**Hand-over note: seven-inch FPV quadcopter**

The customer is a specialist maker of long-range video drones. It sells through dealers, ready built but without a battery, and wants 2,000 a year. Pilots fly by the nose camera and carry small loads over open country, in dry weather, from grass and gravel.

What it must do:
- Carry 2 kg strapped under the frame, with thrust at least twice the all-up weight.
- Hover for 5 minutes with that load on the pilots' usual six-cell pack (25.2 V full, 5 Ah, 850 g, strapped on top).
- Weigh no more than 600 g without the pack.
- Fit a case tray of 480 x 420 mm with the propellers free to turn, and 95 mm high with the antenna on and the pack off.
- Give a forward view at least 90 degrees wide, clear of propellers and frame, at any camera tilt. Tilt must adjust from level to at least 30 degrees up.
- Survive being picked up, fully loaded, by any one motor.
- Keep the picture steady: no motor may rise more than 2 mm against the body at full throttle.

Dealers stock common spares, so these are fixed:
- seven-inch propellers on M5 shafts
- motor feet with four M3 on a 19 mm circle
- boards on a 30.5 mm square, M3
- 19 mm camera with M2 side threads
- XT60 battery plug
- SMA video antenna, 78 mm long
- 915 MHz T dipole, 136 mm long

A dealer must be able to change a broken arm with hand tools and no soldering.

Works cost should stay under 160 euros, or the dealers' margin is gone.

The maker has a general light-engineering shop with machining, sheet metal, plastics and rubber moulding, printing and a board line. Its suppliers cover castings, profiles, springs, finishing and catalogue parts.

**Design reasoning**

## What the load asks of the rotors

All-up mass is 590 g of craft (estimate), 850 g of pack and 2,000 g of load: 3.44 kg, or 34 N. A loaded hover needs 8.4 N a rotor. Twice the weight needs 16.9 N.

The propeller should give about 20 N at 22,000 rpm for 0.26 N m. That is an estimate, still to be tested. Torque goes with speed squared, so hover at 14,000 rpm takes 0.26 x (14/22)² = 0.11 N m.

The brief's worst load on an arm is the pick-up by one motor: 34 N at its end.

## Four discs in a 480 x 420 tray

| Layout | Result |
|---|---|
| Six rotors in a ring | With 10 mm between discs, 2 x 188 + 178 = 554 mm across: too big |
| Four rotors, one-piece frame plate | Fits, but one broken arm scraps the plate and everything must come off it |
| Four rotors, separate arms | Fits; an arm changes alone. Chosen |

The motors stand at (±123, -88) in front and (±114, 100) behind, with the nose toward -y. The swept outline is 424 x 366 mm. Front and rear discs pass 10 mm apart, and the rear discs clear the 41 mm wide body by 4.7 mm.

The front pair is wider for the camera's sake. With the camera level, the lens sees 56 degrees to each side before it meets a disc. At the rear pair's width it would see 53.

## Holding four arms without a hub

The roots meet between a 3 mm bottom plate and a 2 mm clamp plate. Each arm has two M3 screws from below into press nuts on the clamp plate. The inner screws continue upward and carry the boards, so they do two jobs. Eight 31 mm standoffs hold the 2.5 mm top plate.

The arms are flat and have no handed features, so one shape turned over serves both sides. That saves cost.

The beam is 10.5 x 6 mm. The weakest section is at the outer screw hole, about 10.3 mm net. On the longer rear arm the pick-up gives 34 N x 114 mm / 62 mm³ = 63 MPa.

## Plates: price against stiffness

| Sheet, 6 mm arm | Modulus | Rise at 20 N, 107 mm free | Cost |
|---|---|---|---|
| Phenolic laminate | about 7 GPa | 6 mm | lowest |
| Aluminium | 70 GPa | 0.6 mm | middle, but twice the density |
| Carbon-epoxy | about 55 GPa | 0.8 mm | highest |

Phenolic laminate is routed alike and costs least. It bears about 100 MPa in bending, but the pick-up's 63 MPa leaves out the local stress at the screw hole, so a pass is not shown. It misses the 2 mm limit by 4 mm. With a 58 g motor and propeller on its end, such an arm swings at about 40 Hz, where the flight controller has to work.

All plates and arms are therefore carbon-epoxy, with the arms cut lengthwise along the fibres. It bears about 500 MPa in bending, and the arm swings at about 40 x √(55 / 7) = 110 Hz. The maker's shop does not stock the sheet and has to buy it in; its price has still to be worked out against 160 euros.

The 116 cm³ of plates and arms weigh 186 g at 1.6 g/cm³, 23 g more than in phenolic. All pieces together come to about 550 g. Leads and board components add about 40 g, which makes 590 g.

## Motor: direct drive, thrust into the lower bearing

A gearbox would add mass and wear. An outrunner of 1,300 rpm/V gives 7.3 mN m/A and turns the propeller directly.

| Per rotor | Torque |
|---|---|
| Loaded hover | 0.11 N m |
| Motor, steady, 25 A | 0.18 N m |
| Full throttle | 0.26 N m |
| Motor, peak, 45 A | 0.33 N m |

Full throttle is thus for seconds only.

The base's tube carries the stator outside and two shielded 684 bearings inside. The shaft's step rests on the upper bearing. A screw, washer and O-ring under the lower one take the upward thrust. The screw head reaches 0.2 mm below the motor's foot, so each arm has an 8 mm relief there.

The propeller nut clamps hub and bell cap against the shaft's collar, and torque passes from cap to hub by friction.

## Seeing past the propellers

The lens ends level with the front standoffs. Set 30 mm further aft, it would see only 83 degrees between the discs.

Two 2 mm side plates hold the camera. One shoulder screw a side is the pivot; a second runs in a curved slot whose ends stop the tilt at 0 and 40 degrees. Four wave washers, each pressed 0.4 mm at 60 N/mm, hold the setting with 24 N apiece. The top plate is notched because the raised lens passes through its level.

## Boards, leads and antennas

The speed controller and flight controller sit on silicone dampers with 6 mm between them. A hover draws about 35 A from the pack, within the plug's steady 60 A.

Unfused, a shorted motor bridge would draw hundreds of amperes from the pack. A 125 A main fuse on the speed controller, between the red battery lead and the four bridges, is there to cut it off. Full throttle takes 140 A, only 12% above the fuse's rating, and lasts 5 s at most. The motors' peak of 45 A each would take 180 A, 44% above it.

Three leads run from each motor along its arm under a stuck-on cover. The battery leads are tied to two standoffs and rise through the tail notch. Keyed 1 mm plugs serve the small harnesses, and no two sockets on a board take the same plug.

An upright video antenna on the same jack would reach 17.5 + 78 = 95.5 mm, over the tray's limit. Leaned back 38 degrees, it ends at 83 mm. The dipole lies on two saddles of the tail mount. Its middle is between the top and bottom plates, and carbon-epoxy conducts. Radio range must be tested with that sheet, and the dipole moved clear of it if the range falls short, since a lost signal stops the motors.

## How each piece is made at 2,000 a year

| Piece | Material | Process and what it asks |
|---|---|---|
| Top, bottom, clamp and camera plates, arms | carbon-epoxy, bought as sheet | routed, with the dust drawn off; flat outlines, rounded inner corners, no tooling |
| Standoffs | aluminium 6061-T6 | turned and tapped |
| Motor bases, bell caps | aluminium 7075-T6 | turned, then milled |
| Flux rings | mild steel S235 | turned from tube |
| Motor shafts | stainless steel 420 | turned, hardened, ground |
| Propellers | PA6-GF30 | injection moulded, one tool a hand; bore reamed |
| Dampers | silicone | moulded |
| Tail mount | TPU | injection moulded, jack holes drilled |
| Lead covers | PVC | extruded channel, sawn |
| Mounting pads | foam | die cut |
| Boards | FR4 | board line |

Stators, magnets, bearings, camera, radios, antennas, plugs, the main fuse and fasteners are bought.

## Building it and changing an arm

1. Lay the bottom plate, arms and clamp plate in a nest that locates the motor holes, and drive the eight root screws.
2. Add standoffs, motors, transmitter and receiver.
3. Fit the speed controller, solder the motor leads and stick on the covers.
4. Add the flight controller, tail, camera and harnesses.
5. Close the top plate. Propellers go on last.

To change an arm, take off the top plate, peel off the lead cover, and undo four motor screws, the stack nut and two root screws. The motor stays on its leads.

## Check against the brief

| Target | Verdict |
|---|---|
| 2 kg, thrust twice the weight | 80 / 34 = 2.4 by estimate; to be tested |
| 5 min loaded hover | 4 Ah usable / 35 A = 7 min by estimate; to be tested |
| 600 g | 590 g estimated, which leaves only 10 g; to be weighed |
| 480 x 420 x 95 mm | met: 424 x 366 x 83 mm |
| 90 degree view | to be tested: about 107 degrees from the front glass at full tilt, where the front discs limit it, but less if the bought lens gathers its view from further back. If it falls short, the camera must move forward. The parts list must also ask for a lens at least 90 degrees wide, which it does not yet |
| Tilt to 30 degrees | met: 0 to 40 |
| Pick-up by one motor | 63 MPa against about 500; to be tested, as the hole raises the stress locally and the 2 mm clamp plate bends round its nuts |
| 2 mm motor rise | to be measured: 20 N x (107 mm)³ / (3 x 55,000 MPa x 189 mm⁴) = 0.8 mm for the arm alone. The plates give at its root too, and have 1.2 mm left for it |
| Dealers' spare sizes | met: 7-inch propellers on M5, motor feet 4 x M3 on 19 mm, boards on 30.5 mm with M3, 19 mm camera with M2, XT60, 78 mm SMA antenna, 136 mm dipole |
| Arm change without soldering | met: the motor unscrews with its leads still soldered |
| Dry-weather use | met; the boards are open and would not stand rain |
| Grass and gravel | not shown: without a load the blades sweep only 33 mm above the ground, and the motors are open to grit. Take-off from both must be tested, and legs added if the blades strike or the motors pick up grit |
| 160 euros | not costed; unhanded arms and sawn covers serve it. Carbon-epoxy and the main fuse add to it. Bought parts and shop time must be added up before release |

Other weak spots:
- Full throttle draws about 140 A, far above the plug's steady rating and the speed controller's 100 A. It is allowed for 5 s only, and even that is still to be tested. The flight controller reads the pack's current and is set at the works to pull the throttle back to 60 A after those 5 s; a loaded hover needs only 35 A.
- One main fuse serves all four motor bridges, so the craft falls if it opens in flight. That it bears full throttle and the 180 A peak for those 5 s, and opens on a shorted bridge, is still to be checked on its time-current curve and tested; if it does not, another rating must be chosen.
- There are no legs. The craft stands on its screw heads, or on its load.

design.py (build123d, millimetres) builds the pieces and their assembly, and ends with product, the parts list, where each made piece names the folder of its shop programs. Its other words: bodies: what moves as one, the first standing still; joins: how the copies of a body hold; joints: a tree, each at 0 in the pose drawn; holds_by: the pair that keeps a setting, or hand, or load; stops: copies that meet at the end of a range; cables: drawn only; order: each copy with the way it comes from, and how far; show: about six seconds of the product at work; in_place: wound, tied or threaded where it sits; yearly: how many are made in a year; spec: the ratings, loads, sizes and flows of such a product; drives: what moves each axis; tools: tool points with their payload; balances: it walks, flies, swims or balances. Part 1 of 2:

FILE: design.py
"""Seven-inch FPV quadcopter. The nose points to -y; the origin lies on the floor under the board stack."""
import math

from build123d import *


# ---- Frame
M3_CLEAR, M2_CLEAR = 3.2, 2.2
EDGE_BREAK, LEAD_IN = 0.35, 0.3  # on both faces of the arms, the top and the bottom plate: their edges, and the mouths of their screw holes
HEAD_H = 1.65  # the craft stands on its M3 button heads
BOTTOM_T, ARM_T, CLAMP_T, TOP_T, SIDE_T = 3, 6, 2, 2.5, 2
STANDOFF_L, STANDOFF_D, STANDOFF_WAIST, STANDOFF_COLLAR, STANDOFF_THREAD = 31, 5.6, 4.6, 4.5, 6.5
Z_BOTTOM = HEAD_H
Z_DECK = Z_BOTTOM + BOTTOM_T
Z_ARM = Z_DECK + ARM_T
Z_CLAMP = Z_ARM + CLAMP_T
Z_ROOF = Z_DECK + STANDOFF_L
BODY_HALF, NOSE_Y, TAIL_Y = 20.5, -116.5, 119.5
STANDOFFS = [(side * x, y) for x, y in ((16, -111), (13, -41), (13, 41), (16, 114)) for side in (1, -1)]
SMA_HOLE, SMA_SPOTS = 6.5, [(9.5, 62), (-9.5, 62)]
STACK = 30.5  # the standard 30.5 mm board pattern
STACK_SPOTS = [(sx * STACK / 2, sy * STACK / 2) for sx in (1, -1) for sy in (-1, 1)]
NUT_SHANK, NUT_H = 4.2, 1.5  # M3 press nut

# ---- Arms: the left motor's place, and the arm's direction from +x
FRONT, REAR = ((123, -88), -30), ((114, 100), 41)
ARM_HALF, ROOT_HALF, ROOT_GAP, OUTER_SCREW_X = 5.25, 7, 0.05, 28
MOTOR_PCD, MOTOR_RELIEF = 19, 8  # the standard 19 mm motor foot, 4 x M3
COVER_FROM, COVER_L, COVER_H, COVER_WALL, LEAD_D, LEAD_PITCH = 16, 79, 3.5, 1, 2.3, 2.4  # 18 AWG silicone wire

# ---- Motor, heights from the top of the arm
FOOT_D, FOOT_H, SCALLOP_R, SCALLOP_AT = 25, 4.5, 6.5, 13.8
SHOULDER_D, TUBE_D, TUBE_TOP, LAND_D = 12.6, 10.96, 16, 7.6
BEARING_BORE, BEARING_D, BEARING_W = 4, 9, 4  # 684ZZ
SEAT_PLAY, JOURNAL_PLAY = 0.02, 0.01  # the outer rings are bonded in; the shaft slides through the inner ones
LOWER_BEARING, UPPER_BEARING = 2.5, TUBE_TOP - BEARING_W
STATOR_D, STATOR_BORE, STATOR_Z, STATOR_H, SLOTS, TOOTH_W, END_TURN = 25, 11, 8, 7, 12, 1.8, 1.7
POLES, AIR_GAP, MAGNET_Z, MAGNET_H, MAGNET_ARC = 14, 0.3, 7.7, 7.5, 21
BELL_D, RING_BORE, RING_Z, RING_TOP, GLUE = 31, 28.8, 3.6, 16.4, 0.04
SPIGOT_Z, SPIGOT_BORE, CAP_UNDER = MAGNET_Z + MAGNET_H, 26.8, 17.3
COMB_Z, FINGER_W = SPIGOT_Z - 2, 1  # the spigot ends in a comb, whose fingers stand between the magnets
RIM_Z, RIM_D, RIM_TOP, SEAT_D, SEAT_Z = 17.5, 28.4, 18.8, 12, 20.5
SPOKES, SPOKE_W, WINDOW_IN, WINDOW_OUT, WINDOW_R = 6, 1.8, 6.3, 13, 1.2
FIT_D, FIT_TIGHT, COLLAR_D, STEP_D, COLLAR_Z = 5.5, 0.03, 7, 5, 16.4
SHAFT_D, SHAFT_TOP, THREAD_FROM, CENTRE_DEPTH = 5, 36.2, 26.5, 1.2  # the standard M5 propeller shaft
O_RING_GAP, WASHER_D, WASHER_BORE, WASHER_T, END_SCREW, END_THREAD = 0.8, 6, 2.7, 0.5, 2.5, 6
SHAFT_END = LOWER_BEARING - O_RING_GAP

# ---- Propeller, 7 x 4 x 3; heights from the underside of the hub
HUB_D, HUB_H, HUB_BORE, HUB_PARTING, HUB_DRAFT, BLADES, EDGE_LAND = 14, 8, 5.02, 4.4, 1, 3, 0.6  # blunt blade edges
POCKET_D, POCKET_PCD, POCKET_DEPTH = 2, 9.6, 6
ROOT_FILLET, SEAT_FLARE = 1.5, 25  # the roots blend into the hub, and rise from the rim of the nut's seat at this angle
# radius; leading edge y, z; trailing edge y, z; thickness; camber
BLADE_ROWS = [(4, 4.4, 5.6, -4.2, 2.8, 4, 1), (8, 5.9, 8, -5.2, 2.2, 3.6, 1.1), (13, 7.3, 9.6, -6.3, 2, 2.7, 1),
              (20, 8.1, 10.5, -7.6, 2.4, 1.9, 0.8), (30, 8.3, 10.2, -8.6, 3.5, 1.7, 0.8), (45, 8, 9.4, -8, 4.7, 1.5, 0.7),
              (60, 6.6, 8.7, -6.9, 5.3, 1.3, 0.5), (74, 4.8, 7.8, -5.1, 5.6, 1.25, 0.3), (83, 3, 6.9, -3.6, 5.7, 1.2, 0.15),
              (88.8, 1, 6.2, -2.8, 5.6, 1.15, 0.1)]
# arm, side, sense seen from above (1 is anticlockwise), angle of a blade
ROTORS = {"front left": (FRONT, 1, -1, 45), "front right": (FRONT, -1, 1, 25), "rear right": (REAR, -1, -1, 28), "rear left": (REAR, 1, 1, 28)}

# ---- Board stack
BOARD_T, BOARD_HOLE = 1.6, 4.1
DAMPER_D, DAMPER_BORE, DAMPER_SHORT, DAMPER_LONG = 6.5, 3.1, 1.5, 3
DAMPER_H = DAMPER_SHORT + BOARD_T + DAMPER_LONG
Z_STACK = Z_CLAMP + NUT_H
Z_ESC = Z_STACK + DAMPER_SHORT
Z_FC = Z_STACK + DAMPER_H + DAMPER_LONG
Z_STACK_TOP = Z_STACK + 2 * DAMPER_H
ESC_W, ESC_L, ESC_R, ESC_TAB_W, ESC_TAB_Y, FC_W, FC_R = 45, 50, 2, 22, 35.5, 40, 4.5
MOTOR_PAD_X, MOTOR_PAD_YS, BATTERY_PAD = 20.5, (2.4, 7.2, 12), (7, 28.6)
FUSE_SIZE, FUSE_AT = (6, 12, 4.5), (-7, 19)  # ahead of the red lead's pad, under the flight controller
CAN_D, CAN_L, CAN_ZS = 10, 16.5, (10.35, 21.15)  # two cans behind the battery tab, one over the other, pressed into their pads
LEG_PITCH, LEG_D, LEG_HOLE, LEG_REACH, LEG_RISE, LEG_YS = 5, 0.6, 0.9, 6, 7.5, (28.5, 31)
SOCKET_L, SOCKET_H, SOCKET_SET, PLUG_IN, PLUG_OUT, WIRE_Z = 4.25, 2.9, 0.8, 3, 2, 1.5  # JST SH, 1.0 mm pitch
# ways, x, y of the mouth, height of the board's top, 1 if it opens aft
SOCKETS = {"speed": (8, 0, SOCKET_SET - ESC_L / 2, Z_ESC + BOARD_T, -1), "flight": (8, -3, SOCKET_SET - FC_W / 2, Z_FC + BOARD_T, -1),
           "camera": (3, 7, SOCKET_SET - FC_W / 2, Z_FC + BOARD_T, -1), "video": (5, 5, FC_W / 2 - SOCKET_SET, Z_FC + BOARD_T, 1),
           "radio": (4, -5, FC_W / 2 - SOCKET_SET, Z_FC + BOARD_T, 1)}

# ---- Camera, the standard 19 mm size, and its side plates
CAMERA_W, CAMERA_L, LENS_D, LENS_REACH = 19, 17, 14, 21.5
PIVOT_Y, PIVOT_Z, TILT, TILT_MOST, LOCK_R = -91, Z_DECK + STANDOFF_L / 2, 0, 40, 6
SIDE_FRONT, SIDE_REAR, TAB_Y, TAB_W, TAB_UP, TAB_DOWN, TAB_PLAY, RELIEF_R = -106, -74, -84, 10, 1.2, 2.7, 0.25, 1.1
TAB_SLOT, SIDE_NIP = 9.2, 0.04  # the slots' round ends locate the tabs; top and bottom plate nip the shoulders
SIDE_X, WAVE_T, WAVE_D = (CAMERA_W + SIDE_T) / 2, 0.5, 5.5
PIVOT_D, PIVOT_L, PIVOT_THREAD = 3, SIDE_T + WAVE_T, 3  # M2 shoulder screws: tight on the camera, they leave the wave washers their height

# ---- Rear bay and tail
PAD_T, VTX_SIZE, VTX_Y, VTX_PLUG_Y, RX_SIZE, RX_Y = 1, (24, 28, 7), 67, 61, (18, 10, 3.2), 89
TIE_Y, TIE_W, TIE_T = 75, 2.5, 1
MMCX_Y, MMCX_Z, MMCX_D, MMCX_OUT, MMCX_IN, MMCX_TAIL = 69, 4, 2.4, 1.5, 3, 7  # the transmitter's MMCX antenna socket and its angled plug
PACK_LEAD_D, PACK_LEAD_Z, LEAD_TIE_H = 4.5, 20, 9  # 12 AWG silicone wire; each lead is tied to a standoff
DIPOLE_Y, DIPOLE_Z, DIPOLE_L, DIPOLE_HUB = 98, 17, 136, 5
SADDLE_X, SADDLE_L, SADDLE_W, SADDLE_SEAT = 15, 5, 5.6, 1.2  # the dipole is tied down on two saddles, through the bottom plate
SMA_Y, SMA_Z, LEAN, ANTENNA_L, ANTENNA_CAP = 115, 17.5, 38, 78, (16, 13)
JACK_FLANGE, JACK_PITCH, JACK_TAIL, SMA_THREAD = (16, 6.4, 1.6), 12.2, 4.5, 6.35  # the standard two-hole SMA flange, tapped M2
MOUNT_WALL, MOUNT_RING_H, MOUNT_PLAY, MOUNT_DRAFT, TOWER_W, TOWER_L = 2, 4, 0.2, 1, 15, 15.6
MOUNT_SPOTS, MOUNT_FOOT = [(11, 105), (-11, 105)], (30, 12)  # its two screws and the foot that they clamp
XT60_AT, XT60_LEAN, XT60_SIZE, SHEATH_L, PIN_PITCH = (1.3, 114, 43.7), (-18, 13, 0), (15.6, 8, 14.5), 10.5, 7.2  # XT60

UP = (Align.CENTER, Align.CENTER, Align.MIN)
DOWN = (Align.CENTER, Align.CENTER, Align.MAX)


def polar(r, degrees):
    return r * math.cos(math.radians(degrees)), r * math.sin(math.radians(degrees))


def outline(corners):
    """A flat shape through corners (x, y, radius)."""
    with BuildSketch(mode=Mode.PRIVATE) as shape:
        with BuildLine():
            Polyline([c[:2] for c in corners], close=True)
        make_face()
        for x, y, r in corners:
            if r:
                fillet(shape.vertices().sort_by_distance((x, y, 0))[0], r)
    face = shape.face()
    return face if face.normal_at().Z > 0 else -face


def both_sides(half):
    return half + [(-x, y, r) for x, y, r in reversed(half)]


def turned(profile):
    """The half section (radius, z) of a round piece."""
    return Plane.XZ * Face(Wire.make_polygon(profile))


def arm_place(arm, side=1, z=0):
    """The motor's axis on an arm, with x pointing outward."""
    (x, y), sweep = arm
    return Location((side * x, y, z), (0, 0, sweep if side > 0 else 180 - sweep))


def on_arm(arm, x, y):
    """A point of the frame in the arm's own coordinates."""
    p = (arm_place(arm).inverse() * Pos(x, y)).position
    return p.X, p.Y


def arm_y(arm, x, aside=0):
    """Where a line along the arm, so far aft of its middle, passes x."""
    (mx, my), sweep = arm
    return my + (x - mx) * math.tan(math.radians(sweep)) + aside / math.cos(math.radians(sweep))


OUTER_SPOTS = [(side * OUTER_SCREW_X, arm_y(arm, OUTER_SCREW_X)) for side in (1, -1) for arm in (FRONT, REAR)]
MOTOR_SPOTS = [polar(MOTOR_PCD / 2, 45 + 90 * k) for k in range(4)]
TAB_SPOTS = [(side * SIDE_X, TAB_Y) for side in (1, -1)]
TIE_X = (VTX_SIZE[0] + TIE_T) / 2
DIPOLE_TIE_SPOTS = [(sx * SADDLE_X, DIPOLE_Y + sy * (SADDLE_W + TIE_T) / 2) for sx in (1, -1) for sy in (1, -1)]
JACK_SPOTS = [(0, side * JACK_PITCH / 2) for side in (1, -1)]
WAIST = [(33.5, -39, 5), (33.5, -27, 8), (31, -20, 12), (31, 12, 12), (33.5, 19, 8), (33.5, 31, 5)]


def make_top_plate():
    with BuildPart() as plate:
        extrude(outline(both_sides([(8, -91, 4), (8.5, -105, 15), (11.5, NOSE_Y, 4), (BODY_HALF, NOSE_Y, 5),
                                    (BODY_HALF, TAIL_Y, 4), (9.5, TAIL_Y, 4), (9.5, 101, 2)])), TOP_T)
        with BuildSketch():
            with Locations(STANDOFFS):
                Circle(M3_CLEAR / 2)
            with Locations(SMA_SPOTS):
                Circle(SMA_HOLE / 2)
        extrude(amount=TOP_T, mode=Mode.SUBTRACT)
        with BuildSketch():  # blind slots for the camera plates
            with Locations(TAB_SPOTS):
                SlotCenterToCenter(TAB_SLOT, SIDE_T + TAB_PLAY, rotation=90)
        extrude(amount=TAB_UP + TAB_PLAY, mode=Mode.SUBTRACT)
    return plate.part


def make_bottom_plate():
    with BuildPart() as plate:
        extrude(outline(both_sides([(8, -86, 4), (8.5, -105, 15), (11.5, NOSE_Y + 1, 4), (BODY_HALF, NOSE_Y + 1, 5), (BODY_HALF, -40, 3), *WAIST,
                                    (BODY_HALF, 34, 6), (BODY_HALF, TAIL_Y, 4), (11, TAIL_Y, 4), (10, 111, 3)])), BOTTOM_T)
        with BuildSketch():
            with Locations(STANDOFFS + STACK_SPOTS + OUTER_SPOTS + MOUNT_SPOTS):
                Circle(M3_CLEAR / 2)
            with Locations(TAB_SPOTS):
                SlotCenterToCenter(TAB_SLOT, SIDE_T + TAB_PLAY, rotation=90)
            with Locations((TIE_X, TIE_Y), (-TIE_X, TIE_Y)):
                SlotCenterToCenter(TIE_W, SIDE_T + TAB_PLAY, rotation=90)
            with Locations(DIPOLE_TIE_SPOTS):
                SlotCenterToCenter(TIE_W, SIDE_T + TAB_PLAY)
            Circle(7)
        extrude(amount=BOTTOM_T, mode=Mode.SUBTRACT)
    return plate.part


def make_clamp_plate():
    with BuildPart() as plate:
        extrude(outline(both_sides([(16, -29, 6), (23, -39, 4), *WAIST, (14, 30, 4), (8, 22, 3)])), CLAMP_T)
        with BuildSketch():
            with Locations(STACK_SPOTS + OUTER_SPOTS):
                Circle(NUT_SHANK / 2)
            Circle(9)
        extrude(amount=CLAMP_T, mode=Mode.SUBTRACT)
    return plate.part


def arm_blank(arm, root):
    """Motor pad, beam and root. The root's corners are given in the frame, from the aft edge round to the forward one."""
    neck = on_arm(arm, OUTER_SCREW_X, arm_y(arm, OUTER_SCREW_X))[0] + 8
    half = [(10, 14.3, 6), (0, 10.6, 7), (-8, 13, 6), (-19, ARM_HALF, 14), (neck, ARM_HALF, 20), (neck - 9, ROOT_HALF, 12)]
    corners = [(18.5, 0, 9), *half, *[(*on_arm(arm, x, y), r) for x, y, r in root], *[(x, -y, r) for x, y, r in reversed(half)]]
    screws = [on_arm(arm, OUTER_SCREW_X, arm_y(arm, OUTER_SCREW_X)), on_arm(arm, STACK / 2, math.copysign(STACK / 2, arm[1]))]
    with BuildPart() as blank:
        extrude(outline(corners), ARM_T)
        with BuildSketch():
            with Locations(MOTOR_SPOTS + screws):
                Circle(M3_CLEAR / 2)
            Circle(MOTOR_RELIEF / 2)
        extrude(amount=ARM_T, mode=Mode.SUBTRACT)
    return blank.part


def make_front_arm():
    gap = ROOT_GAP
    return arm_blank(FRONT, [(22, arm_y(FRONT, 22, ROOT_HALF), 4), (21, -12, 5), (11, -gap, 2), (5, -gap, 1), (gap, -5, 1), (gap, arm_y(FRONT, gap, -ROOT_HALF), 1)])


def make_rear_arm():
    gap = ROOT_GAP
    heel = (ROOT_HALF / math.cos(math.radians(REAR[1])) - arm_y(REAR, 0) + gap) / math.tan(math.radians(REAR[1]))
    return arm_blank(REAR, [(gap, arm_y(REAR, gap, ROOT_HALF), 1), (gap, 5, 1), (5, gap, 1), (heel, gap, 1)])


def make_camera_plate():
    """x runs aft and y up from the camera's pivot."""
    front, rear, tab, high = SIDE_FRONT - PIVOT_Y, SIDE_REAR - PIVOT_Y, TAB_Y - PIVOT_Y, STANDOFF_L / 2 + SIDE_NIP
    slack = math.degrees((M3_CLEAR - PIVOT_D) / 2 / LOCK_R)
    with BuildPart() as plate:
        with BuildSketch():
            add(outline([(front, -high, 1), (rear, -high, 1), (rear - 4, 0, 20), (rear, high, 1), (front, high, 1)]))
            with Locations((tab, (TAB_UP - TAB_DOWN) / 2)):
                Rectangle(TAB_W, STANDOFF_L + TAB_UP + TAB_DOWN)
            with Locations([(tab + sx * (TAB_W / 2 + RELIEF_R), sy * high) for sx in (1, -1) for sy in (1, -1)]):
                Circle(RELIEF_R, mode=Mode.SUBTRACT)  # cutter reliefs beside the tabs
            Circle(M3_CLEAR / 2, mode=Mode.SUBTRACT)
            SlotArc(Edge.make_circle(LOCK_R, start_angle=slack - TILT_MOST, end_angle=-slack), M3_CLEAR, mode=Mode.SUBTRACT)
        extrude(amount=SIDE_T / 2, both=True)
    return plate.part


def standoff_profile():
    r, waist, c = STANDOFF_D / 2, STANDOFF_WAIST / 2, 0.3
    half = [(r - c, 0), (r, c), (r, STANDOFF_COLLAR), (waist, STANDOFF_COLLAR + 1.5)]
    return half + [(x, STANDOFF_L - z) for x, z in reversed(half)]


def make_standoff():
    with BuildPart() as post:
        revolve(turned([(0, 0), *standoff_profile(), (0, STANDOFF_L)]), Axis.Z)
        with Locations(Plane.XY.offset(STANDOFF_L), Plane(origin=(0, 0, 0), z_dir=(0, 0, -1))):
            Hole(2.5 / 2, STANDOFF_THREAD + 2.5)
            Hole(3 / 2, STANDOFF_THREAD)  # M3
    return post.part


def cover_section():
    inside, high = 1.5 * LEAD_PITCH + 0.1, COVER_H - COVER_WALL
    half = [(inside, high), (inside, 0), (ARM_HALF - 0.25, 0), (inside + COVER_WALL, COVER_H - 0.6), (inside + 0.3, COVER_H)]
    return half + [(-y, z) for y, z in reversed(half)]


def make_lead_cover():
    with BuildPart() as cover:
        with BuildSketch(Plane.YZ):
            Polygon(*cover_section(), align=None)
        extrude(amount=COVER_L, dir=(1, 0, 0))
    return cover.part


# ---- Motor, 2507, 1300 rpm/V, 12 slots and 14 poles
def make_motor_base():
    seat, land, tube, c = (BEARING_D + SEAT_PLAY) / 2, LAND_D / 2, TUBE_D / 2, 0.3
    with BuildPart() as base:
        revolve(turned([(seat + c, 0), (FOOT_D / 2 - c, 0), (FOOT_D / 2, c), (FOOT_D / 2, FOOT_H - 1), (FOOT_D / 2 - 1, FOOT_H), (SHOULDER_D / 2, FOOT_H),
                        (SHOULDER_D / 2, STATOR_Z), (tube, STATOR_Z), (tube, TUBE_TOP - c), (tube - c, TUBE_TOP), (seat + c, TUBE_TOP), (seat, TUBE_TOP - c),
                        (seat, UPPER_BEARING), (land, UPPER_BEARING), (land, LOWER_BEARING + BEARING_W), (seat, LOWER_BEARING + BEARING_W), (seat, c)]), Axis.Z)
        with BuildSketch():
            with PolarLocations(SCALLOP_AT, 4):
                Circle(SCALLOP_R)
            with Locations(MOTOR_SPOTS):
                Circle(3 / 2)  # M3
        extrude(amount=FOOT_H, mode=Mode.SUBTRACT)
    return base.part


def cap_window():
    """The opening between two spokes, about +x."""
    with BuildSketch(mode=Mode.PRIVATE) as window:
        Circle(WINDOW_OUT)
        Circle(WINDOW_IN, mode=Mode.SUBTRACT)
        tip = SPOKE_W / 2 / math.sin(math.pi / SPOKES)
        x, y = polar(BELL_D, 180 / SPOKES)
        Polygon((tip, 0), (tip + x, -y), (tip + x, y), align=None, mode=Mode.INTERSECT)
        fillet(window.vertices(), WINDOW_R)
    return window.face()


def make_bell_cap():
    spigot, bore, c = (RING_BORE - GLUE) / 2, FIT_D / 2, 0.3
    window = cap_window()
    with BuildPart() as cap:
        revolve(turned([(bore + c, CAP_UNDER), (SPIGOT_BORE / 2, CAP_UNDER), (SPIGOT_BORE / 2, COMB_Z), (spigot - c, COMB_Z), (spigot, COMB_Z + c), (spigot, RING_TOP),
                        (BELL_D / 2, RING_TOP), (BELL_D / 2, RIM_Z), (RIM_D / 2, RIM_TOP), (SEAT_D / 2, SEAT_Z), (bore, SEAT_Z), (bore, CAP_UNDER + c)]), Axis.Z)
        with BuildSketch(Plane.XY.offset(SPIGOT_Z)):
            with PolarLocations(0, SPOKES):
                add(window)
        extrude(amount=SEAT_Z - SPIGOT_Z, mode=Mode.SUBTRACT)
        with BuildSketch(Plane.XY.offset(COMB_Z)):  # a pocket for each magnet
            Circle(BELL_D / 2)
            with PolarLocations(spigot, POLES, 180 / POLES):
                Rectangle(4, FINGER_W, mode=Mode.SUBTRACT)
        extrude(amount=SPIGOT_Z - COMB_Z, mode=Mode.SUBTRACT)
    return cap.part


def make_flux_ring():
    with BuildPart() as ring:
        with BuildSketch(Plane.XY.offset(RING_Z)):
            Circle(BELL_D / 2)
            Circle(RING_BORE / 2, mode=Mode.SUBTRACT)
        extrude(amount=RING_TOP - RING_Z)
        chamfer(ring.edges().filter_by(GeomType.CIRCLE), 0.2)
    return ring.part


def make_motor_shaft():
    journal, fit, c = (BEARING_BORE - JOURNAL_PLAY) / 2, (FIT_D + FIT_TIGHT) / 2, 0.3
    with BuildPart() as shaft:
        revolve(turned([(0, SHAFT_END), (journal - c, SHAFT_END), (journal, SHAFT_END + c), (journal, TUBE_TOP), (STEP_D / 2, TUBE_TOP), (STEP_D / 2, COLLAR_Z),
                        (COLLAR_D / 2, COLLAR_Z), (COLLAR_D / 2, CAP_UNDER), (fit, CAP_UNDER), (fit, SEAT_Z - 0.6), (SHAFT_D / 2, SEAT_Z - 0.1),
                        (SHAFT_D / 2, SHAFT_TOP - 0.6), (SHAFT_D / 2 - 0.6, SHAFT_TOP)]
                       + [(CENTRE_DEPTH * math.tan(math.radians(30)), SHAFT_TOP), (0, SHAFT_TOP - CENTRE_DEPTH)]), Axis.Z)  # centre hole
        with Locations(Plane(origin=(0, 0, SHAFT_END), z_dir=(0, 0, -1))):
            Hole(2.05 / 2, END_THREAD + 2)
            Hole(END_SCREW / 2, END_THREAD)  # M2.5
    return shaft.part


def make_stator_core():
    with BuildPart() as core:
        with BuildSketch(Plane.XY.offset(STATOR_Z)):
            Circle(STATOR_D / 2)
            Circle(STATOR_D / 2 - 0.9, mode=Mode.SUBTRACT)
            with PolarLocations(STATOR_D / 2, SLOTS, 180 / SLOTS):
                Rectangle(3, 1.5, mode=Mode.SUBTRACT)  # slot mouths
            with PolarLocations(9.2, SLOTS):
                Rectangle(5.6, TOOTH_W)
            Circle(6.9)
            Circle(STATOR_BORE / 2, mode=Mode.SUBTRACT)
        extrude(amount=STATOR_H)
    return core.part


def make_stator_winding():
    """Twelve coils, the crossovers under them, and three lead-outs toward -x."""
    middle = STATOR_Z + STATOR_H / 2
    with BuildPart(mode=Mode.PRIVATE) as coil:
        for r, wide, build in ((7.1, 3.4, 1), (11.2, 5.4, END_TURN)):
            with BuildSketch(Plane.YZ.offset(r)):
                with Locations((0, middle)):
                    RectangleRounded(wide, STATOR_H + 2 * build, wide / 2 - 0.3)
        loft()
        with Locations((9, 0, middle)):
            Box(6, TOOTH_W, STATOR_H, mode=Mode.SUBTRACT)
    with BuildPart() as winding:
        with BuildSketch(Plane.XY.offset(STATOR_Z - 1.9)):
            Circle(10.4)
            Circle(8.8, mode=Mode.SUBTRACT)
        extrude(amount=0.9)
        with PolarLocations(0, SLOTS):
            add(coil.part)
        with Locations([(-math.sqrt(9.6 ** 2 - y * y), y, 0.6) for y in (-LEAD_PITCH, 0, LEAD_PITCH)]):
            Cylinder(0.6, STATOR_Z - 2.3, align=UP)
    return winding.part


def make_magnet():
    inner, outer = STATOR_D / 2 + AIR_GAP, (RING_BORE - GLUE) / 2
    with BuildPart() as magnet:
        revolve(turned([(inner, MAGNET_Z), (outer, MAGNET_Z), (outer, MAGNET_Z + MAGNET_H), (inner, MAGNET_Z + MAGNET_H)]), Axis.Z, MAGNET_ARC)
    return magnet.part


def make_bearing_ring(bore, outside):
    with BuildPart() as ring:
        Cylinder(outside / 2, BEARING_W, align=UP)
        Hole(bore / 2)
    return ring.part


def make_o_ring():
    with BuildPart() as ring:
        Torus(2.5, 0.5)
    return ring.part


# ---- Propeller
def blade_points(row, sense, skin):
    """From the leading to the trailing edge: the upper face (skin 1), the camber line (0) or the lower face (-1)."""
    r, y0, z0, y1, z1, thick, camber = row
    points = []
    for t in (0, 0.04, 0.12, 0.3, 0.5, 0.7, 0.87, 1):
        fullness = 2.2 * math.sqrt(t) * (1 - t) ** 0.65
        half = (EDGE_LAND + (thick - EDGE_LAND) * fullness) / 2
        points.append(Vector(r, sense * (y0 + (y1 - y0) * t), z0 + (z1 - z0) * t + 4 * camber * t * (1 - t) + skin * half))
    return points


def blade_curve(points):
    return Edge.make_spline(points, parameters=[0, 0.07, 0.16, 0.33, 0.52, 0.71, 0.87, 1])


def blade_section(row, sense):
    upper, lower = blade_points(row, sense, 1), blade_points(row, sense, -1)
    return Face(Wire([blade_curve(upper), Edge.make_line(upper[-1], lower[-1]), blade_curve(lower), Edge.make_line(lower[0], upper[0])]))


def propeller(sense, bored=True):
    with BuildPart(mode=Mode.PRIVATE) as blade:
        loft([blade_section(row, sense) for row in BLADE_ROWS])
    r, high, lean = HUB_D / 2, HUB_H + 2 * ROOT_FILLET, math.tan(math.radians(HUB_DRAFT))
    with BuildPart(mode=Mode.PRIVATE) as hub:
        revolve(turned([(0, 0), (r - HUB_PARTING * lean, 0), (r, HUB_PARTING), (r - (high - HUB_PARTING) * lean, high), (0, high)]), Axis.Z)
    with BuildPart() as prop:
        add(hub.part.rotate(Axis.Z, 180 / BLADES))
        with PolarLocations(0, BLADES):
            add(blade.part)
        fillet([edge for edge in prop.edges().filter_by(GeomType.BSPLINE) if math.hypot((edge @ 0.5).X, (edge @ 0.5).Y) < r + 0.1], ROOT_FILLET)
        with Locations((0, 0, HUB_H)):  # the nut's seat
            Cone(r, r + (high - HUB_H) / math.tan(math.radians(SEAT_FLARE)), high - HUB_H, align=UP, mode=Mode.SUBTRACT)
        if bored:  # the bore is reamed, which takes the gate away
            Cylinder(HUB_BORE / 2, HUB_H, align=UP, mode=Mode.SUBTRACT)
            Cone(HUB_BORE / 2 + LEAD_IN, HUB_BORE / 2, LEAD_IN, align=UP, mode=Mode.SUBTRACT)
        with Locations((0, 0, HUB_H)), PolarLocations(POCKET_PCD / 2, 2 * BLADES, 90 / BLADES):
            Cone(POCKET_D / 2 - POCKET_DEPTH * lean, POCKET_D / 2, POCKET_DEPTH, align=DOWN, mode=Mode.SUBTRACT)
    return prop.part


def make_propeller_ccw():
    return propeller(1)


def make_propeller_cw():
    return propeller(-1)


def make_propeller_nut():
    with BuildPart() as nut:
        revolve(turned([(0, 0), (5.9, 0), (5.9, 1), (3.9, 2), (3.75, 4.8), (3.75, 6.3), (3.1, 7.1), (0, 7.1)]), Axis.Z)
        with BuildSketch():
            RegularPolygon(4, 6, major_radius=False)
        extrude(amount=4.8)
        Hole(SHAFT_D / 2)
    return nut.part


# ---- Board stack
def make_damper():
    r, neck, c = DAMPER_D / 2, BOARD_HOLE / 2, 0.4
    with BuildPart() as damper:
        revolve(turned([(DAMPER_BORE / 2, 0), (r - c, 0), (r, c), (r, DAMPER_SHORT), (neck, DAMPER_SHORT), (neck, DAMPER_SHORT + BOARD_T),
                        (r, DAMPER_SHORT + BOARD_T), (r, DAMPER_H - c), (r - c, DAMPER_H), (DAMPER_BORE / 2, DAMPER_H)]), Axis.Z)
    return damper.part


def make_speed_controller():
    x, y, tab = ESC_W / 2, ESC_L / 2, ESC_TAB_W / 2
    with BuildPart() as board:
        extrude(outline(both_sides([(x, -y, ESC_R), (x, y, ESC_R), (tab, y, 1), (tab, ESC_TAB_Y, 1)])), BOARD_T)
        with Locations(STACK_SPOTS):
            Hole(BOARD_HOLE / 2)
        with Locations([(side * LEG_PITCH / 2, leg_y) for side in (1, -1) for leg_y in LEG_YS]):
            Hole(LEG_HOLE / 2)
    return board.part


def make_flight_controller():
    with BuildPart() as board:
        with BuildSketch():
            RectangleRounded(FC_W, FC_W, FC_R)
        extrude(amount=BOARD_T)
        with Locations(STACK_SPOTS):
            Hole(BOARD_HOLE / 2)
    return board.part


def make_capacitor():
    """The can lies along +y from the origin; its legs turn up into the board."""
    with BuildPart() as can:
        with BuildSketch(Plane.XZ):
            Circle(CAN_D / 2)
        extrude(amount=-CAN_L)
        fillet(can.edges().filter_by(GeomType.CIRCLE), 0.8)
        for x in (LEG_PITCH / 2, -LEG_PITCH / 2):
            with BuildLine() as leg:
                FilletPolyline((x, 0, 0), (x, -LEG_REACH, 0), (x, -LEG_REACH, LEG_RISE), radius=1.5)
            with BuildSketch(Plane.XZ):
                with Locations((x, 0)):
                    Circle(LEG_D / 2)
            sweep(path=leg.wire())
    return can.part


def make_solder_joint():
    with BuildPart() as bead:
        with BuildSketch():
            RectangleRounded(2.6, 3.4, 1.25)
        extrude(amount=2.2)
        fillet(bead.edges().group_by(Axis.Z)[-1], 1.1)
    return bead.part


def make_main_fuse():
    with BuildPart() as fuse:
        Box(*FUSE_SIZE, align=UP)
        chamfer(fuse.edges().filter_by(Axis.Z), 0.5)
    return fuse.part


def make_socket(ways):
    """The mouth lies at the origin and opens to +y; the slot off centre is the key."""
    with BuildPart() as socket:
        Box(ways + 2, SOCKET_L, SOCKET_H, align=(Align.CENTER, Align.MAX, Align.MIN))
        with Locations((0, 0, WIRE_Z)):
            Box(ways + 0.6, PLUG_IN, 1.9, align=(Align.CENTER, Align.MAX, Align.CENTER), mode=Mode.SUBTRACT)
        with Locations((0, 0, WIRE_Z - 0.5)):
            Box(ways + 1.3, PLUG_IN, 0.6, align=(Align.CENTER, Align.MAX, Align.CENTER), mode=Mode.SUBTRACT)
    return socket.part


def make_plug(ways, tight=0.04):
    with BuildPart() as plug:
        with Locations((0, 0, WIRE_Z)):
            Box(ways + 0.6 + tight, PLUG_IN, 1.9 + tight, align=(Align.CENTER, Align.MAX, Align.CENTER))
            Box(ways + 2, PLUG_OUT, 2.6, align=(Align.CENTER, Align.MIN, Align.CENTER))
        with Locations((0, 0, WIRE_Z - 0.5)):
            Box(ways + 1.3, PLUG_IN, 0.6, align=(Align.CENTER, Align.MAX, Align.CENTER))
    return plug.part


# ---- Camera: the origin is its pivot, and it looks along -y
def make_camera():
    front = CAMERA_L / 2
    with BuildPart() as camera:
        Box(CAMERA_W, CAMERA_L, CAMERA_W)
        chamfer(camera.edges().filter_by(Axis.Y), 1.5)
        chamfer(camera.faces().sort_by(Axis.Y)[0].edges(), 1)
        for d, a, b in ((12, front, LENS_REACH - 5), (LENS_D, LENS_REACH - 5, LENS_REACH)):  # M12 lens
            with BuildSketch(Plane.XZ.offset(a)):
                Circle(d / 2)
            extrude(amount=b - a)
        chamfer(camera.faces().sort_by(Axis.Y)[0].edges(), 0.6)
        with BuildSketch(Plane.XZ.offset(front)):  # knurled lock ring
            Circle(7.6)
            with PolarLocations(7.9, 16):
                Circle(0.8, mode=Mode.SUBTRACT)
        extrude(amount=2.5)
        with BuildSketch(Plane.XZ.offset(LENS_REACH)):
            Circle(4.5)
        extrude(amount=-2, mode=Mode.SUBTRACT)
        for side in (1, -1):
            with Locations([Plane((side * CAMERA_W / 2, y, 0), z_dir=(side, 0, 0)) for y in (0, LOCK_R)]):
                Hole(2 / 2, 4)  # M2
        with Locations((0, front, 5)):  # lead outlet
            Box(6, 2, 3, align=(Align.CENTER, Align.MIN, Align.CENTER))
    return camera.part


def make_camera_glass():
    with BuildPart() as glass:
        with BuildSketch():
            with BuildLine():
                Polyline((0, 0.1 - LENS_REACH), (0, 2 - LENS_REACH), (4.5, 2 - LENS_REACH), (4.5, 1.2 - LENS_REACH))
                TangentArc((0, 0.1 - LENS_REACH), (4.5, 1.2 - LENS_REACH), tangent=(1, 0))
            make_face()
        revolve(axis=Axis.Y)
    return glass.part


# ---- Rear bay
def make_pad(size):
    with BuildPart() as pad:
        with BuildSketch():
            RectangleRounded(size[0] - 2, size[1] - 2, 2)
        extrude(amount=PAD_T)
    return pad.part


def make_transmitter_pad():
    return make_pad(VTX_SIZE)


def make_receiver_pad():
    return make_pad(RX_SIZE)


def make_transmitter():
    wide, long, high = VTX_SIZE
    with BuildPart() as unit:
        with BuildSketch():
            RectangleRounded(wide, long, 2)
        extrude(amount=high)
        with Locations((0, 0, high)):
            with GridLocations(3, 0, 7, 1):
                Box(1.8, long, 2, align=DOWN, mode=Mode.SUBTRACT)  # cooling fins
        with Locations(Location((wide / 2, VTX_PLUG_Y - VTX_Y, 1), (0, 0, -90))):
            add(make_plug(SOCKETS["video"][0], 0), mode=Mode.SUBTRACT)  # its socket
        with Locations(Plane.YZ.shift_origin((0, MMCX_Y - VTX_Y, MMCX_Z)).offset(wide / 2)):  # MMCX antenna socket
            Cylinder(1.8, MMCX_OUT, align=UP)
            with Locations((0, 0, MMCX_OUT)):
                Cylinder(MMCX_D / 2, MMCX_IN, align=DOWN, mode=Mode.SUBTRACT)
    return unit.part


def make_antenna_plug(tight=0.01):
    """Angled MMCX plug. The origin lies in the socket's mouth; its nose points to -x and its lead leaves along +y."""
    with BuildPart() as plug:
        Box(3.6, 3.6, 3.6, align=(Align.MIN, Align.CENTER, Align.CENTER))
        with BuildSketch(Plane.YZ):
            Circle((MMCX_D + tight) / 2)
        extrude(amount=0.2 - MMCX_IN)
        with BuildSketch(Plane.XZ):
            with Locations((1.8, 0)):
                Circle(1.3)
        extrude(amount=-MMCX_TAIL)
    return plug.part


def make_receiver():
    with BuildPart() as unit:
        Box(*RX_SIZE, align=UP)
        fillet(unit.edges().filter_by(Axis.X), 1)
    return unit.part


def make_cable_tie():
    low, high = Z_BOTTOM, Z_DECK + PAD_T + VTX_SIZE[2]
    with BuildPart() as tie:
        with BuildSketch(Plane.XZ):
            with Locations((0, (low + high) / 2)):
                RectangleRounded(VTX_SIZE[0] + 2 * TIE_T, high - low + 2 * TIE_T, TIE_T)
                Rectangle(VTX_SIZE[0], high - low, mode=Mode.SUBTRACT)
        extrude(amount=TIE_W / 2, both=True)
        with Locations((-VTX_SIZE[0] / 2, 0, high - 2)):
            Box(3.6, 4.6, 4, align=(Align.MAX, Align.CENTER, Align.CENTER))
    return tie.part


def make_lead_tie():
    """It lies at 45 degrees round a standoff and the battery lead that crosses it."""
    wide = STANDOFF_WAIST + PACK_LEAD_D
    with BuildPart() as tie:
        with BuildSketch():
            RectangleRounded(wide + 2 * TIE_T, LEAD_TIE_H + 2 * TIE_T, STANDOFF_WAIST / 2 + TIE_T)
            RectangleRounded(wide, LEAD_TIE_H, STANDOFF_WAIST / 2, mode=Mode.SUBTRACT)
        extrude(amount=TIE_W / 2, both=True)
        with Locations((0, LEAD_TIE_H / 2 + TIE_T / 2)):
            Box(3.6, 3.6, 4, align=(Align.CENTER, Align.MIN, Align.CENTER))
    return tie.part


def make_dipole_tie():
    """It runs over the dipole's hub, down both sides of a saddle and under the bottom plate; its origin lies on the floor."""
    half, high = SADDLE_W / 2, DIPOLE_Z + DIPOLE_HUB / 2
    with BuildPart() as tie:
        with BuildSketch(Plane.YZ):
            add(outline(both_sides([(half + TIE_T, Z_BOTTOM - TIE_T, TIE_T), (half + TIE_T, high + TIE_T, DIPOLE_HUB / 2 + TIE_T)])))
            add(outline(both_sides([(half, Z_BOTTOM, 0), (half, high, DIPOLE_HUB / 2)])), mode=Mode.SUBTRACT)
        extrude(amount=TIE_W / 2, both=True)
        with Locations((0, -half, DIPOLE_Z - 3)):
            Box(4.6, 3.6, 4, align=(Align.CENTER, Align.MAX, Align.CENTER))
    return tie.part


# ---- Tail. The mount's origin lies on the bottom plate between the rear standoffs
MOUNT_X, MOUNT_Y = STANDOFFS[-2]
SMA_PLANE = Plane((0, SMA_Y - MOUNT_Y, SMA_Z - Z_DECK), x_dir=(1, 0, 0), z_dir=(0, *polar(1, 90 - LEAN)))


def tower(wall, ahead=0):
    """The antenna's tower under its slanted roof; with a wall, the room inside it, open to the front."""
    with BuildPart(mode=Mode.PRIVATE) as block:
        with BuildSketch():
            with Locations((0, SMA_PLANE.origin.Y - (wall + ahead) / 2)):
                Rectangle(TOWER_W - 2 * wall, TOWER_L - wall + ahead)
        extrude(amount=STANDOFF_L, taper=MOUNT_DRAFT)
        split(bisect_by=SMA_PLANE.offset(-wall), keep=Keep.BOTTOM)
    return block.part


def tower_room():
    """The room in the tower. A groove in its roof keys the jack's flange."""
    with BuildPart(mode=Mode.PRIVATE) as room:
        add(tower(MOUNT_WALL, 1))
        with Locations(SMA_PLANE.offset(-MOUNT_WALL)), Locations((TOWER_W / 2, 0), (-TOWER_W / 2, 0)):
            Box(TOWER_W - JACK_FLANGE[1] - MOUNT_PLAY, 2 * TOWER_L, JACK_FLANGE[2], align=DOWN, mode=Mode.SUBTRACT)
    return room.part


def make_tail_mount():
    hub_y, hub_z = DIPOLE_Y - MOUNT_Y, DIPOLE_Z - Z_DECK
    shell, room = tower(0), tower_room()
    with BuildPart() as mount:
        with BuildSketch():
            Rectangle(2 * MOUNT_X, 5)
            RectangleRounded(*MOUNT_FOOT, 3, align=(Align.CENTER, Align.MAX))
            with Locations((0, hub_y - SADDLE_W / 2)):
                Rectangle(2 * SADDLE_X + SADDLE_L, SADDLE_W, align=(Align.CENTER, Align.MIN))
                Rectangle(2 * SADDLE_X - SADDLE_L, MOUNT_FOOT[1], align=(Align.CENTER, Align.MIN))
            with Locations((0, hub_y + SADDLE_W / 2)):  # the jack's way in
                Rectangle(TOWER_W - 2 * MOUNT_WALL, TOWER_L + 1, align=(Align.CENTER, Align.MIN), mode=Mode.SUBTRACT)
            with Locations([(x, y - MOUNT_Y) for x, y in MOUNT_SPOTS]):
                Circle(M3_CLEAR / 2, mode=Mode.SUBTRACT)
        extrude(amount=MOUNT_WALL)
        with Locations((MOUNT_X, 0), (-MOUNT_X, 0)):
            Cone(4.2, 4.1, MOUNT_RING_H, align=UP)
            Hole((STANDOFF_D + MOUNT_PLAY) / 2)
        add(shell)
        add(room, mode=Mode.SUBTRACT)
        with Locations(SMA_PLANE):
            Cylinder(SMA_HOLE / 2, MOUNT_WALL, align=DOWN, mode=Mode.SUBTRACT)
            with Locations(JACK_SPOTS):
                Cylinder(M2_CLEAR / 2, MOUNT_WALL, align=DOWN, mode=Mode.SUBTRACT)
        with BuildSketch(Plane.XY.offset(MOUNT_WALL)):
            with Locations((SADDLE_X, hub_y), (-SADDLE_X, hub_y)):
                Rectangle(SADDLE_L, SADDLE_W)
        extrude(amount=hub_z - DIPOLE_HUB / 2 + SADDLE_SEAT - MOUNT_WALL, taper=MOUNT_DRAFT)
        with BuildSketch(Plane.YZ):  # seats for the dipole's hub
            with Locations((hub_y, hub_z)):
                Circle(DIPOLE_HUB / 2)
        extrude(amount=SADDLE_X + SADDLE_L, both=True, mode=Mode.SUBTRACT)
    return mount.part


def make_dipole():
    with BuildPart() as dipole:
        for d, half in ((1.2, DIPOLE_L / 2), (DIPOLE_HUB, SADDLE_X + SADDLE_L / 2), (DIPOLE_HUB + 1, SADDLE_X - SADDLE_L / 2)):  # wire, hub, and the hub's middle between the saddles
            with BuildSketch(Plane.YZ):
                Circle(d / 2)
            extrude(amount=half, both=True)
        with Locations([Plane.YZ.offset(side * (DIPOLE_L / 2 - 8)) for side in (1, -1)]):
            Cylinder(1.1, 16)  # end sleeves
        with BuildSketch(Plane.XZ):
            Circle(1.6)
        extrude(amount=7)
    return dipole.part


def make_sma_jack():
    """SMA flange jack, 1/4-36; z = 0 is the top of the wall that it stands in."""
    long, wide, thick = JACK_FLANGE
    with BuildPart() as jack:
        with BuildSketch(Plane.XY.offset(-MOUNT_WALL)):
            SlotOverall(long, wide, rotation=90)
            with Locations(JACK_SPOTS):
                Circle(2 / 2, mode=Mode.SUBTRACT)  # M2
        extrude(amount=-thick)
        with Locations((0, 0, -MOUNT_WALL)):
            Cylinder(SMA_THREAD / 2, MOUNT_WALL + 7, align=UP)
            Cylinder(1.8, thick + JACK_TAIL, align=DOWN)
    return jack.part


def make_antenna():
    d, high = ANTENNA_CAP
    with BuildPart() as antenna:
        with Locations((0, 0, ANTENNA_L)):
            Cylinder(d / 2, high, align=DOWN)
        fillet(antenna.edges().filter_by(GeomType.CIRCLE), 2)
        with BuildSketch(Plane.XY.offset(3)):
            RegularPolygon(4, 6, major_radius=False)
        extrude(amount=7.5)
        revolve(turned([(0, 9), (2.3, 9), (2.3, 15), (1.4, 17), (1.4, ANTENNA_L - high - 3), (2.6, ANTENNA_L - high), (0, ANTENNA_L - high)]), Axis.Z)
        Cylinder(SMA_THREAD / 2, 7, align=UP, mode=Mode.SUBTRACT)
    return antenna.part


def xt60_section(grow):
    """Square at the plus side, chamfered at the minus side: the key."""
    x, y, c = XT60_SIZE[0] / 2 + grow, XT60_SIZE[1] / 2 + grow, 2.4 + 0.6 * grow
    return outline([(-x, -y, 0.4), (x - c, -y, 0.4), (x, c - y, 0.4), (x, y - c, 0.4), (x - c, y, 0.4), (-x, y, 0.4)])


PIN_SPOTS = [(-PIN_PITCH / 2, 0), (PIN_PITCH / 2, 0)]


def make_xt60_housing():
    with BuildPart() as housing:
        extrude(Pos(0, 0, SHEATH_L) * xt60_section(0), XT60_SIZE[2])
        extrude(Pos(0, 0, SHEATH_L + 8) * xt60_section(-0.9), XT60_SIZE[2], mode=Mode.SUBTRACT)
        with Locations(PIN_SPOTS):
            Cylinder(3.5 / 2, SHEATH_L + 9, align=UP, mode=Mode.SUBTRACT)
    return housing.part


def make_xt60_pin():
    with BuildPart() as pin:
        top = SHEATH_L + XT60_SIZE[2] - 1
        revolve(turned([(0, SHEATH_L - 5), (2.2, SHEATH_L - 5), (2.2, SHEATH_L), (1.75, SHEATH_L), (1.75, top - 0.7), (1.1, top), (0, top)]), Axis.Z)
    return pin.part


def make_xt60_sheath():
    with BuildPart() as sheath:
        extrude(xt60_section(0.2), SHEATH_L)
        with Locations(PIN_SPOTS):
            Cylinder(2.3, SHEATH_L, align=UP, mode=Mode.SUBTRACT)
        with Locations([(-1, side * (XT60_SIZE[1] / 2 + 0.2), z) for side in (1, -1) for z in (3, 5.5, 8)]):
            Box(9, 0.8, 1, mode=Mode.SUBTRACT)  # grip grooves
    return sheath.part


# ---- Standard parts
def make_button_screw(d, length):
    k = d / 3
    with BuildPart() as screw:
        with BuildSketch(Plane.XZ):
            with BuildLine():
                Polyline((1.15 * k, HEAD_H * k), (0, HEAD_H * k), (0, -length), (d / 2 - 0.35 * k, -length), (d / 2, 0.35 * k - length), (d / 2, 0), (2.85 * k, 0), (2.85 * k, 0.25 * k))
                RadiusArc((2.85 * k, 0.25 * k), (1.15 * k, HEAD_H * k), -3 * k)
            make_face()
        revolve(axis=Axis.Z)
        with BuildSketch(Plane.XY.offset(HEAD_H * k)):
            RegularPolygon(k, 6, major_radius=False)
        extrude(amount=-k, mode=Mode.SUBTRACT)
    return screw.part


def make_jack_screw():
    with BuildPart() as screw:
        Cylinder(1.9, 2, align=UP)
        Cylinder(1, 4, align=DOWN)
        with BuildSketch(Plane.XY.offset(2)):
            RegularPolygon(0.75, 6, major_radius=False)
        extrude(amount=-1.1, mode=Mode.SUBTRACT)
    return screw.part


def make_camera_screw():
    with BuildPart() as screw:
        Cylinder(WAVE_D / 2, 2, align=UP)
        Cylinder(PIVOT_D / 2, PIVOT_L, align=DOWN)
        Cylinder(2 / 2, PIVOT_L + PIVOT_THREAD, align=DOWN)  # M2
        with BuildSketch(Plane.XY.offset(2)):
            RegularPolygon(1, 6, major_radius=False)
        extrude(amount=-1.3, mode=Mode.SUBTRACT)
    return screw.part


def make_wave_washer():
    with BuildPart() as washer:  # a flat ring of the fitted height
        Cylinder(WAVE_D / 2, WAVE_T, align=UP)
        Hole(M3_CLEAR / 2)
    return washer.part


def make_shaft_washer():
    with BuildPart() as washer:
        Cylinder(WASHER_D / 2, WASHER_T, align=UP)
        Hole(WASHER_BORE / 2)
    return washer.part


def make_press_nut():
    with BuildPart() as nut:
        Cylinder(6.3 / 2, NUT_H, align=UP)
        Cylinder(NUT_SHANK / 2, 0.9, align=DOWN)
        Hole(3 / 2)
    return nut.part


def make_lock_nut():
    with BuildPart() as nut:
        Cylinder(5.3 / 2, 4, align=UP)
        fillet(nut.edges().sort_by(Axis.Z)[-1], 0.6)
        with BuildSketch():
            RegularPolygon(5.5 / 2, 6, major_radius=False)
        extrude(amount=2.7)
        Hole(3 / 2)
    return nut.part

# ---- Places
FLIP = Rot(180, 0, 0)
MOTORS = [arm_place(arm, side, Z_ARM) for arm, side, _, _ in ROTORS.values()]
BELLS = [Location(motor.position, (0, 0, angle)) for motor, (*_, angle) in zip(MOTORS, ROTORS.values())]
CAMERA = Location((0, PIVOT_Y, PIVOT_Z), (-TILT, 0, 0))
CAMERA_SEATS = [CAMERA * Location((side * (CAMERA_W / 2 + SIDE_T), y, 0), (0, side * 90, 0)) for side in (1, -1) for y in (0, LOCK_R)]
SMA = Pos(0, MOUNT_Y, Z_DECK) * SMA_PLANE.location
XT60 = Location(XT60_AT, XT60_LEAN)
SOCKET_AT = {name: Location((x, y, z), (0, 0, 0 if aft > 0 else 180)) for name, (_, x, y, z, aft) in SOCKETS.items()}
VTX_PLUG = Location((VTX_SIZE[0] / 2, VTX_PLUG_Y, Z_DECK + PAD_T + 1), (0, 0, -90))
MMCX = Pos(VTX_SIZE[0] / 2 + MMCX_OUT, MMCX_Y, Z_DECK + PAD_T + MMCX_Z)
CANS = [Location((0, y + LEG_REACH, z), (0, turn, 0)) for y, z, turn in zip(LEG_YS, CAN_ZS, (0, 180))]
MOTOR_PADS = [(side * MOTOR_PAD_X, math.copysign(y, arm[1]), Z_ESC + BOARD_T) for arm, side, _, _ in ROTORS.values() for y in MOTOR_PAD_YS]

if __name__ == "__main__":
    front_arm, rear_arm, camera_plate, standoff, cover = make_front_arm(), make_rear_arm(), make_camera_plate(), make_standoff(), make_lead_cover()
    base, cap, ring, shaft, washer = make_motor_base(), make_bell_cap(), make_flux_ring(), make_motor_shaft(), make_shaft_washer()
    core, winding, magnet, o_ring = make_stator_core(), make_stator_winding(), make_magnet(), make_o_ring()
    inner_ring, outer_ring = make_bearing_ring(BEARING_BORE, 5.6), make_bearing_ring(6, BEARING_D)
    prop_cw, prop_ccw, prop_nut = make_propeller_cw(), make_propeller_ccw(), make_propeller_nut()
    plate_screw, motor_screw, arm_screw, stack_screw = (make_button_screw(3, length) for length in (8, 10, 14, 30))
    end_screw, camera_screw, press_nut, lock_nut = make_button_screw(END_SCREW, 5), make_camera_screw(), make_press_nut(), make_lock_nut()
    damper, bead, pin, wave_washer = make_damper(), make_solder_joint(), make_xt60_pin(), make_wave_washer()
    small_pad, lead_tie, dipole_tie, can, jack_screw = make_receiver_pad(), make_lead_tie(), make_dipole_tie(), make_capacitor(), make_jack_screw()
    socket, plug = {n: make_socket(n) for n in (3, 4, 5, 8)}, {n: make_plug(n) for n in (3, 4, 5, 8)}
    assembly = Compound(children=[
        Pos(0, 0, Z_BOTTOM) * make_bottom_plate(),  # Bottom plate-1
        Pos(0, 0, Z_ARM) * make_clamp_plate(),  # Clamp plate-1
        Pos(0, 0, Z_ROOF) * make_top_plate(),  # Top plate-1
        arm_place(FRONT, 1, Z_DECK) * front_arm,  # Front arm-1
        arm_place(FRONT, -1, Z_ARM) * FLIP * front_arm,  # Front arm-2
        arm_place(REAR, 1, Z_DECK) * rear_arm,  # Rear arm-1
        arm_place(REAR, -1, Z_ARM) * FLIP * rear_arm,  # Rear arm-2
        *[Plane.YZ.shift_origin((0, PIVOT_Y, PIVOT_Z)).offset(side * SIDE_X).location * camera_plate for side in (1, -1)],  # Camera plate
        *[Pos(x, y, Z_DECK) * standoff for x, y in STANDOFFS],  # Standoff
        *[Pos(x, y, Z_BOTTOM) * FLIP * plate_screw for x, y in STANDOFFS],  # Plate screw
        *[Pos(x, y, Z_ROOF + TOP_T) * plate_screw for x, y in STANDOFFS],  # Plate screw
        *[Pos(x, y, Z_BOTTOM) * FLIP * arm_screw for x, y in OUTER_SPOTS],  # Arm screw
        *[Pos(x, y, Z_BOTTOM) * FLIP * stack_screw for x, y in STACK_SPOTS],  # Stack screw
        *[Pos(x, y, Z_CLAMP) * press_nut for x, y in OUTER_SPOTS + STACK_SPOTS],  # Press nut
        *[motor * Pos(-COVER_FROM - COVER_L, 0, 0) * cover for motor in MOTORS],  # Lead cover
        *[motor * base for motor in MOTORS],  # Motor base
        *[motor * Pos(x, y, -ARM_T) * FLIP * motor_screw for motor in MOTORS for x, y in MOTOR_SPOTS],  # Motor screw
        *[motor * core for motor in MOTORS],  # Stator core
        *[motor * winding for motor in MOTORS],  # Stator winding
        *[motor * Pos(0, 0, z) * outer_ring for motor in MOTORS for z in (LOWER_BEARING, UPPER_BEARING)],  # Bearing outer ring
        *[bell * Pos(0, 0, z) * inner_ring for bell in BELLS for z in (LOWER_BEARING, UPPER_BEARING)],  # Bearing inner ring
        *[bell * shaft for bell in BELLS],  # Motor shaft
        *[bell * cap for bell in BELLS],  # Bell cap
        *[bell * ring for bell in BELLS],  # Flux ring
        *[bell * Rot(0, 0, k * 360 / POLES - MAGNET_ARC / 2) * magnet for bell in BELLS for k in range(0, POLES, 2)],  # Magnet
        *[bell * Rot(0, 0, k * 360 / POLES - MAGNET_ARC / 2) * magnet for bell in BELLS for k in range(1, POLES, 2)],  # Reverse magnet
        *[bell * Pos(0, 0, SHAFT_END + O_RING_GAP / 2) * o_ring for bell in BELLS],  # Preload ring
        *[bell * Pos(0, 0, SHAFT_END - WASHER_T) * washer for bell in BELLS],  # Shaft washer
        *[bell * Pos(0, 0, SHAFT_END - WASHER_T) * FLIP * end_screw for bell in BELLS],  # Shaft screw
        *[bell * Pos(0, 0, SEAT_Z) * prop_cw for bell in BELLS[0::2]],  # Propeller CW
        *[bell * Pos(0, 0, SEAT_Z) * prop_ccw for bell in BELLS[1::2]],  # Propeller CCW
        *[bell * Pos(0, 0, SEAT_Z + HUB_H) * prop_nut for bell in BELLS],  # Propeller nut
        Pos(0, 0, Z_ESC) * make_speed_controller(),  # Speed controller-1
        Pos(0, 0, Z_FC) * make_flight_controller(),  # Flight controller-1
        *[Pos(x, y, Z_STACK) * damper for x, y in STACK_SPOTS],  # Damper
        *[Pos(x, y, Z_STACK_TOP) * FLIP * damper for x, y in STACK_SPOTS],  # Damper
        *[Pos(x, y, Z_STACK_TOP) * lock_nut for x, y in STACK_SPOTS],  # Stack nut
        *[Pos(pad) * bead for pad in MOTOR_PADS],  # Solder joint
        Pos(*FUSE_AT, Z_ESC + BOARD_T) * make_main_fuse(),  # Main fuse-1
        *[place * can for place in CANS],  # Capacitor
        *[SOCKET_AT[name] * socket[8] for name in ("speed", "flight")],  # Stack socket
        *[SOCKET_AT[name] * plug[8] for name in ("speed", "flight")],  # Stack plug
        SOCKET_AT["camera"] * socket[3],  # Camera socket-1
        SOCKET_AT["camera"] * plug[3],  # Camera plug-1
        SOCKET_AT["radio"] * socket[4],  # Radio socket-1
        SOCKET_AT["radio"] * plug[4],  # Radio plug-1
        SOCKET_AT["video"] * socket[5],  # Video socket-1
        *[place * plug[5] for place in (SOCKET_AT["video"], VTX_PLUG)],  # Video plug
        CAMERA * make_camera(),  # Camera-1
        CAMERA * make_camera_glass(),  # Camera glass-1
        *[seat * wave_washer for seat in CAMERA_SEATS],  # Wave washer
        *[seat * Pos(0, 0, WAVE_T) * camera_screw for seat in CAMERA_SEATS],  # Camera screw
        Pos(0, VTX_Y, Z_DECK) * make_transmitter_pad(),  # Transmitter pad-1
        Pos(0, VTX_Y, Z_DECK + PAD_T) * make_transmitter(),  # Video transmitter-1
        MMCX * make_antenna_plug(),  # Antenna plug-1
        Pos(0, TIE_Y, 0) * make_cable_tie(),  # Cable tie-1
        *[Location((x - math.copysign(PACK_LEAD_D / 2, x), y, PACK_LEAD_Z), (-45, 0, 0)) * lead_tie for x, y in STANDOFFS[4:6]],  # Lead tie
        Pos(0, RX_Y, Z_DECK) * small_pad,  # Receiver pad-1
        *[Location((0, CANS[0].position.Y + CAN_L / 2, z), (0, 0, 90)) * small_pad for z in (Z_DECK, (sum(CAN_ZS) - PAD_T) / 2)],  # Capacitor pad
        Pos(0, RX_Y, Z_DECK + PAD_T) * make_receiver(),  # Receiver-1
        Pos(0, MOUNT_Y, Z_DECK) * make_tail_mount(),  # Tail mount-1
        *[Pos(x, y, Z_BOTTOM) * FLIP * motor_screw for x, y in MOUNT_SPOTS],  # Mount screw
        *[Pos(x, y, Z_DECK + MOUNT_WALL) * lock_nut for x, y in MOUNT_SPOTS],  # Mount nut
        Pos(0, DIPOLE_Y, DIPOLE_Z) * make_dipole(),  # Dipole-1
        *[Pos(side * SADDLE_X, DIPOLE_Y, 0) * dipole_tie for side in (1, -1)],  # Dipole tie
        SMA * make_sma_jack(),  # Antenna jack-1
        *[SMA * Pos(x, y) * jack_screw for x, y in JACK_SPOTS],  # Jack screw
        SMA * make_antenna(),  # Video antenna-1
        XT60 * make_xt60_housing(),  # Battery plug-1
        XT60 * make_xt60_sheath(),  # Plug sheath-1
        *[XT60 * Pos(x, y) * pin for x, y in PIN_SPOTS],  # Plug pin
    ])


# ---- Wiring
def stop(place, point, way, body="frame"):
    """A point and a direction of a cable, given in the coordinates of place."""
    at = (place * Pos(point)).position
    ahead = ((place * Pos(Vector(point) + Vector(way))).position - at).normalized()
    return [body, [round(v, 2) for v in at], [round(v, 3) for v in ahead]]


def free(point, way):
    return stop(Pos(), point, way)


def motor_lead(n, k):
    """Phase k of motor n: from the winding through the cover, round the press nut, to its solder joint."""
    arm, side, _, _ = list(ROTORS.values())[n]
    aft, lane = math.copysign(1, arm[1]), 1 - k
    aside, low = -aft * side * lane * LEAD_PITCH, LEAD_D / 2 + 0.1
    turn_x, behind_nut, inward = (37, 3, 0.3) if aft > 0 else (35.2, 2, 0.2)
    turn_y = arm_y(arm, OUTER_SCREW_X) + behind_nut
    x, y, z = MOTOR_PADS[3 * n + k]
    return {"d": LEAD_D, "finish": "black rubber", "through": [
        stop(MOTORS[n], (-10, aside, low), (-1, 0, 0)), stop(MOTORS[n], (-COVER_FROM - COVER_L, aside, low), (-1, 0, 0)),
        free((side * (turn_x + lane * LEAD_PITCH), turn_y - aft * lane * 0.7, Z_CLAMP + 1.8), (-side * inward, -aft, 0.2)),
        free((x + side * 1.2, y, z + low), (-side, -aft * 0.35, 0))]}


def battery_lead(k):
    side, pin = 2 * k - 1, (*PIN_SPOTS[k], 0)
    z, (post_x, post_y) = Z_ESC + BOARD_T + PACK_LEAD_D / 2, STANDOFFS[4]
    return {"d": PACK_LEAD_D, "finish": ("#d0262c plastic", "black rubber")[k], "through": [
        free((side * BATTERY_PAD[0], BATTERY_PAD[1], z), (0, 1, 0)), free((side * (post_x - (STANDOFF_WAIST + PACK_LEAD_D) / 2), post_y, PACK_LEAD_Z), (0, 1, 0)),
        free((side * 8, 54, PACK_LEAD_Z), (-side * 0.1, 1, 0)), free((side * 4 - 1, 76, PACK_LEAD_Z + 4), (0, 1, 0.25)), free((side * 3.4 - 2, 97, Z_ROOF - 6), (0, 1, 0.2)),
        stop(XT60, pin, (0, 0, 1)), stop(XT60, (*PIN_SPOTS[k], SHEATH_L - 5), (0, 0, 1))]}
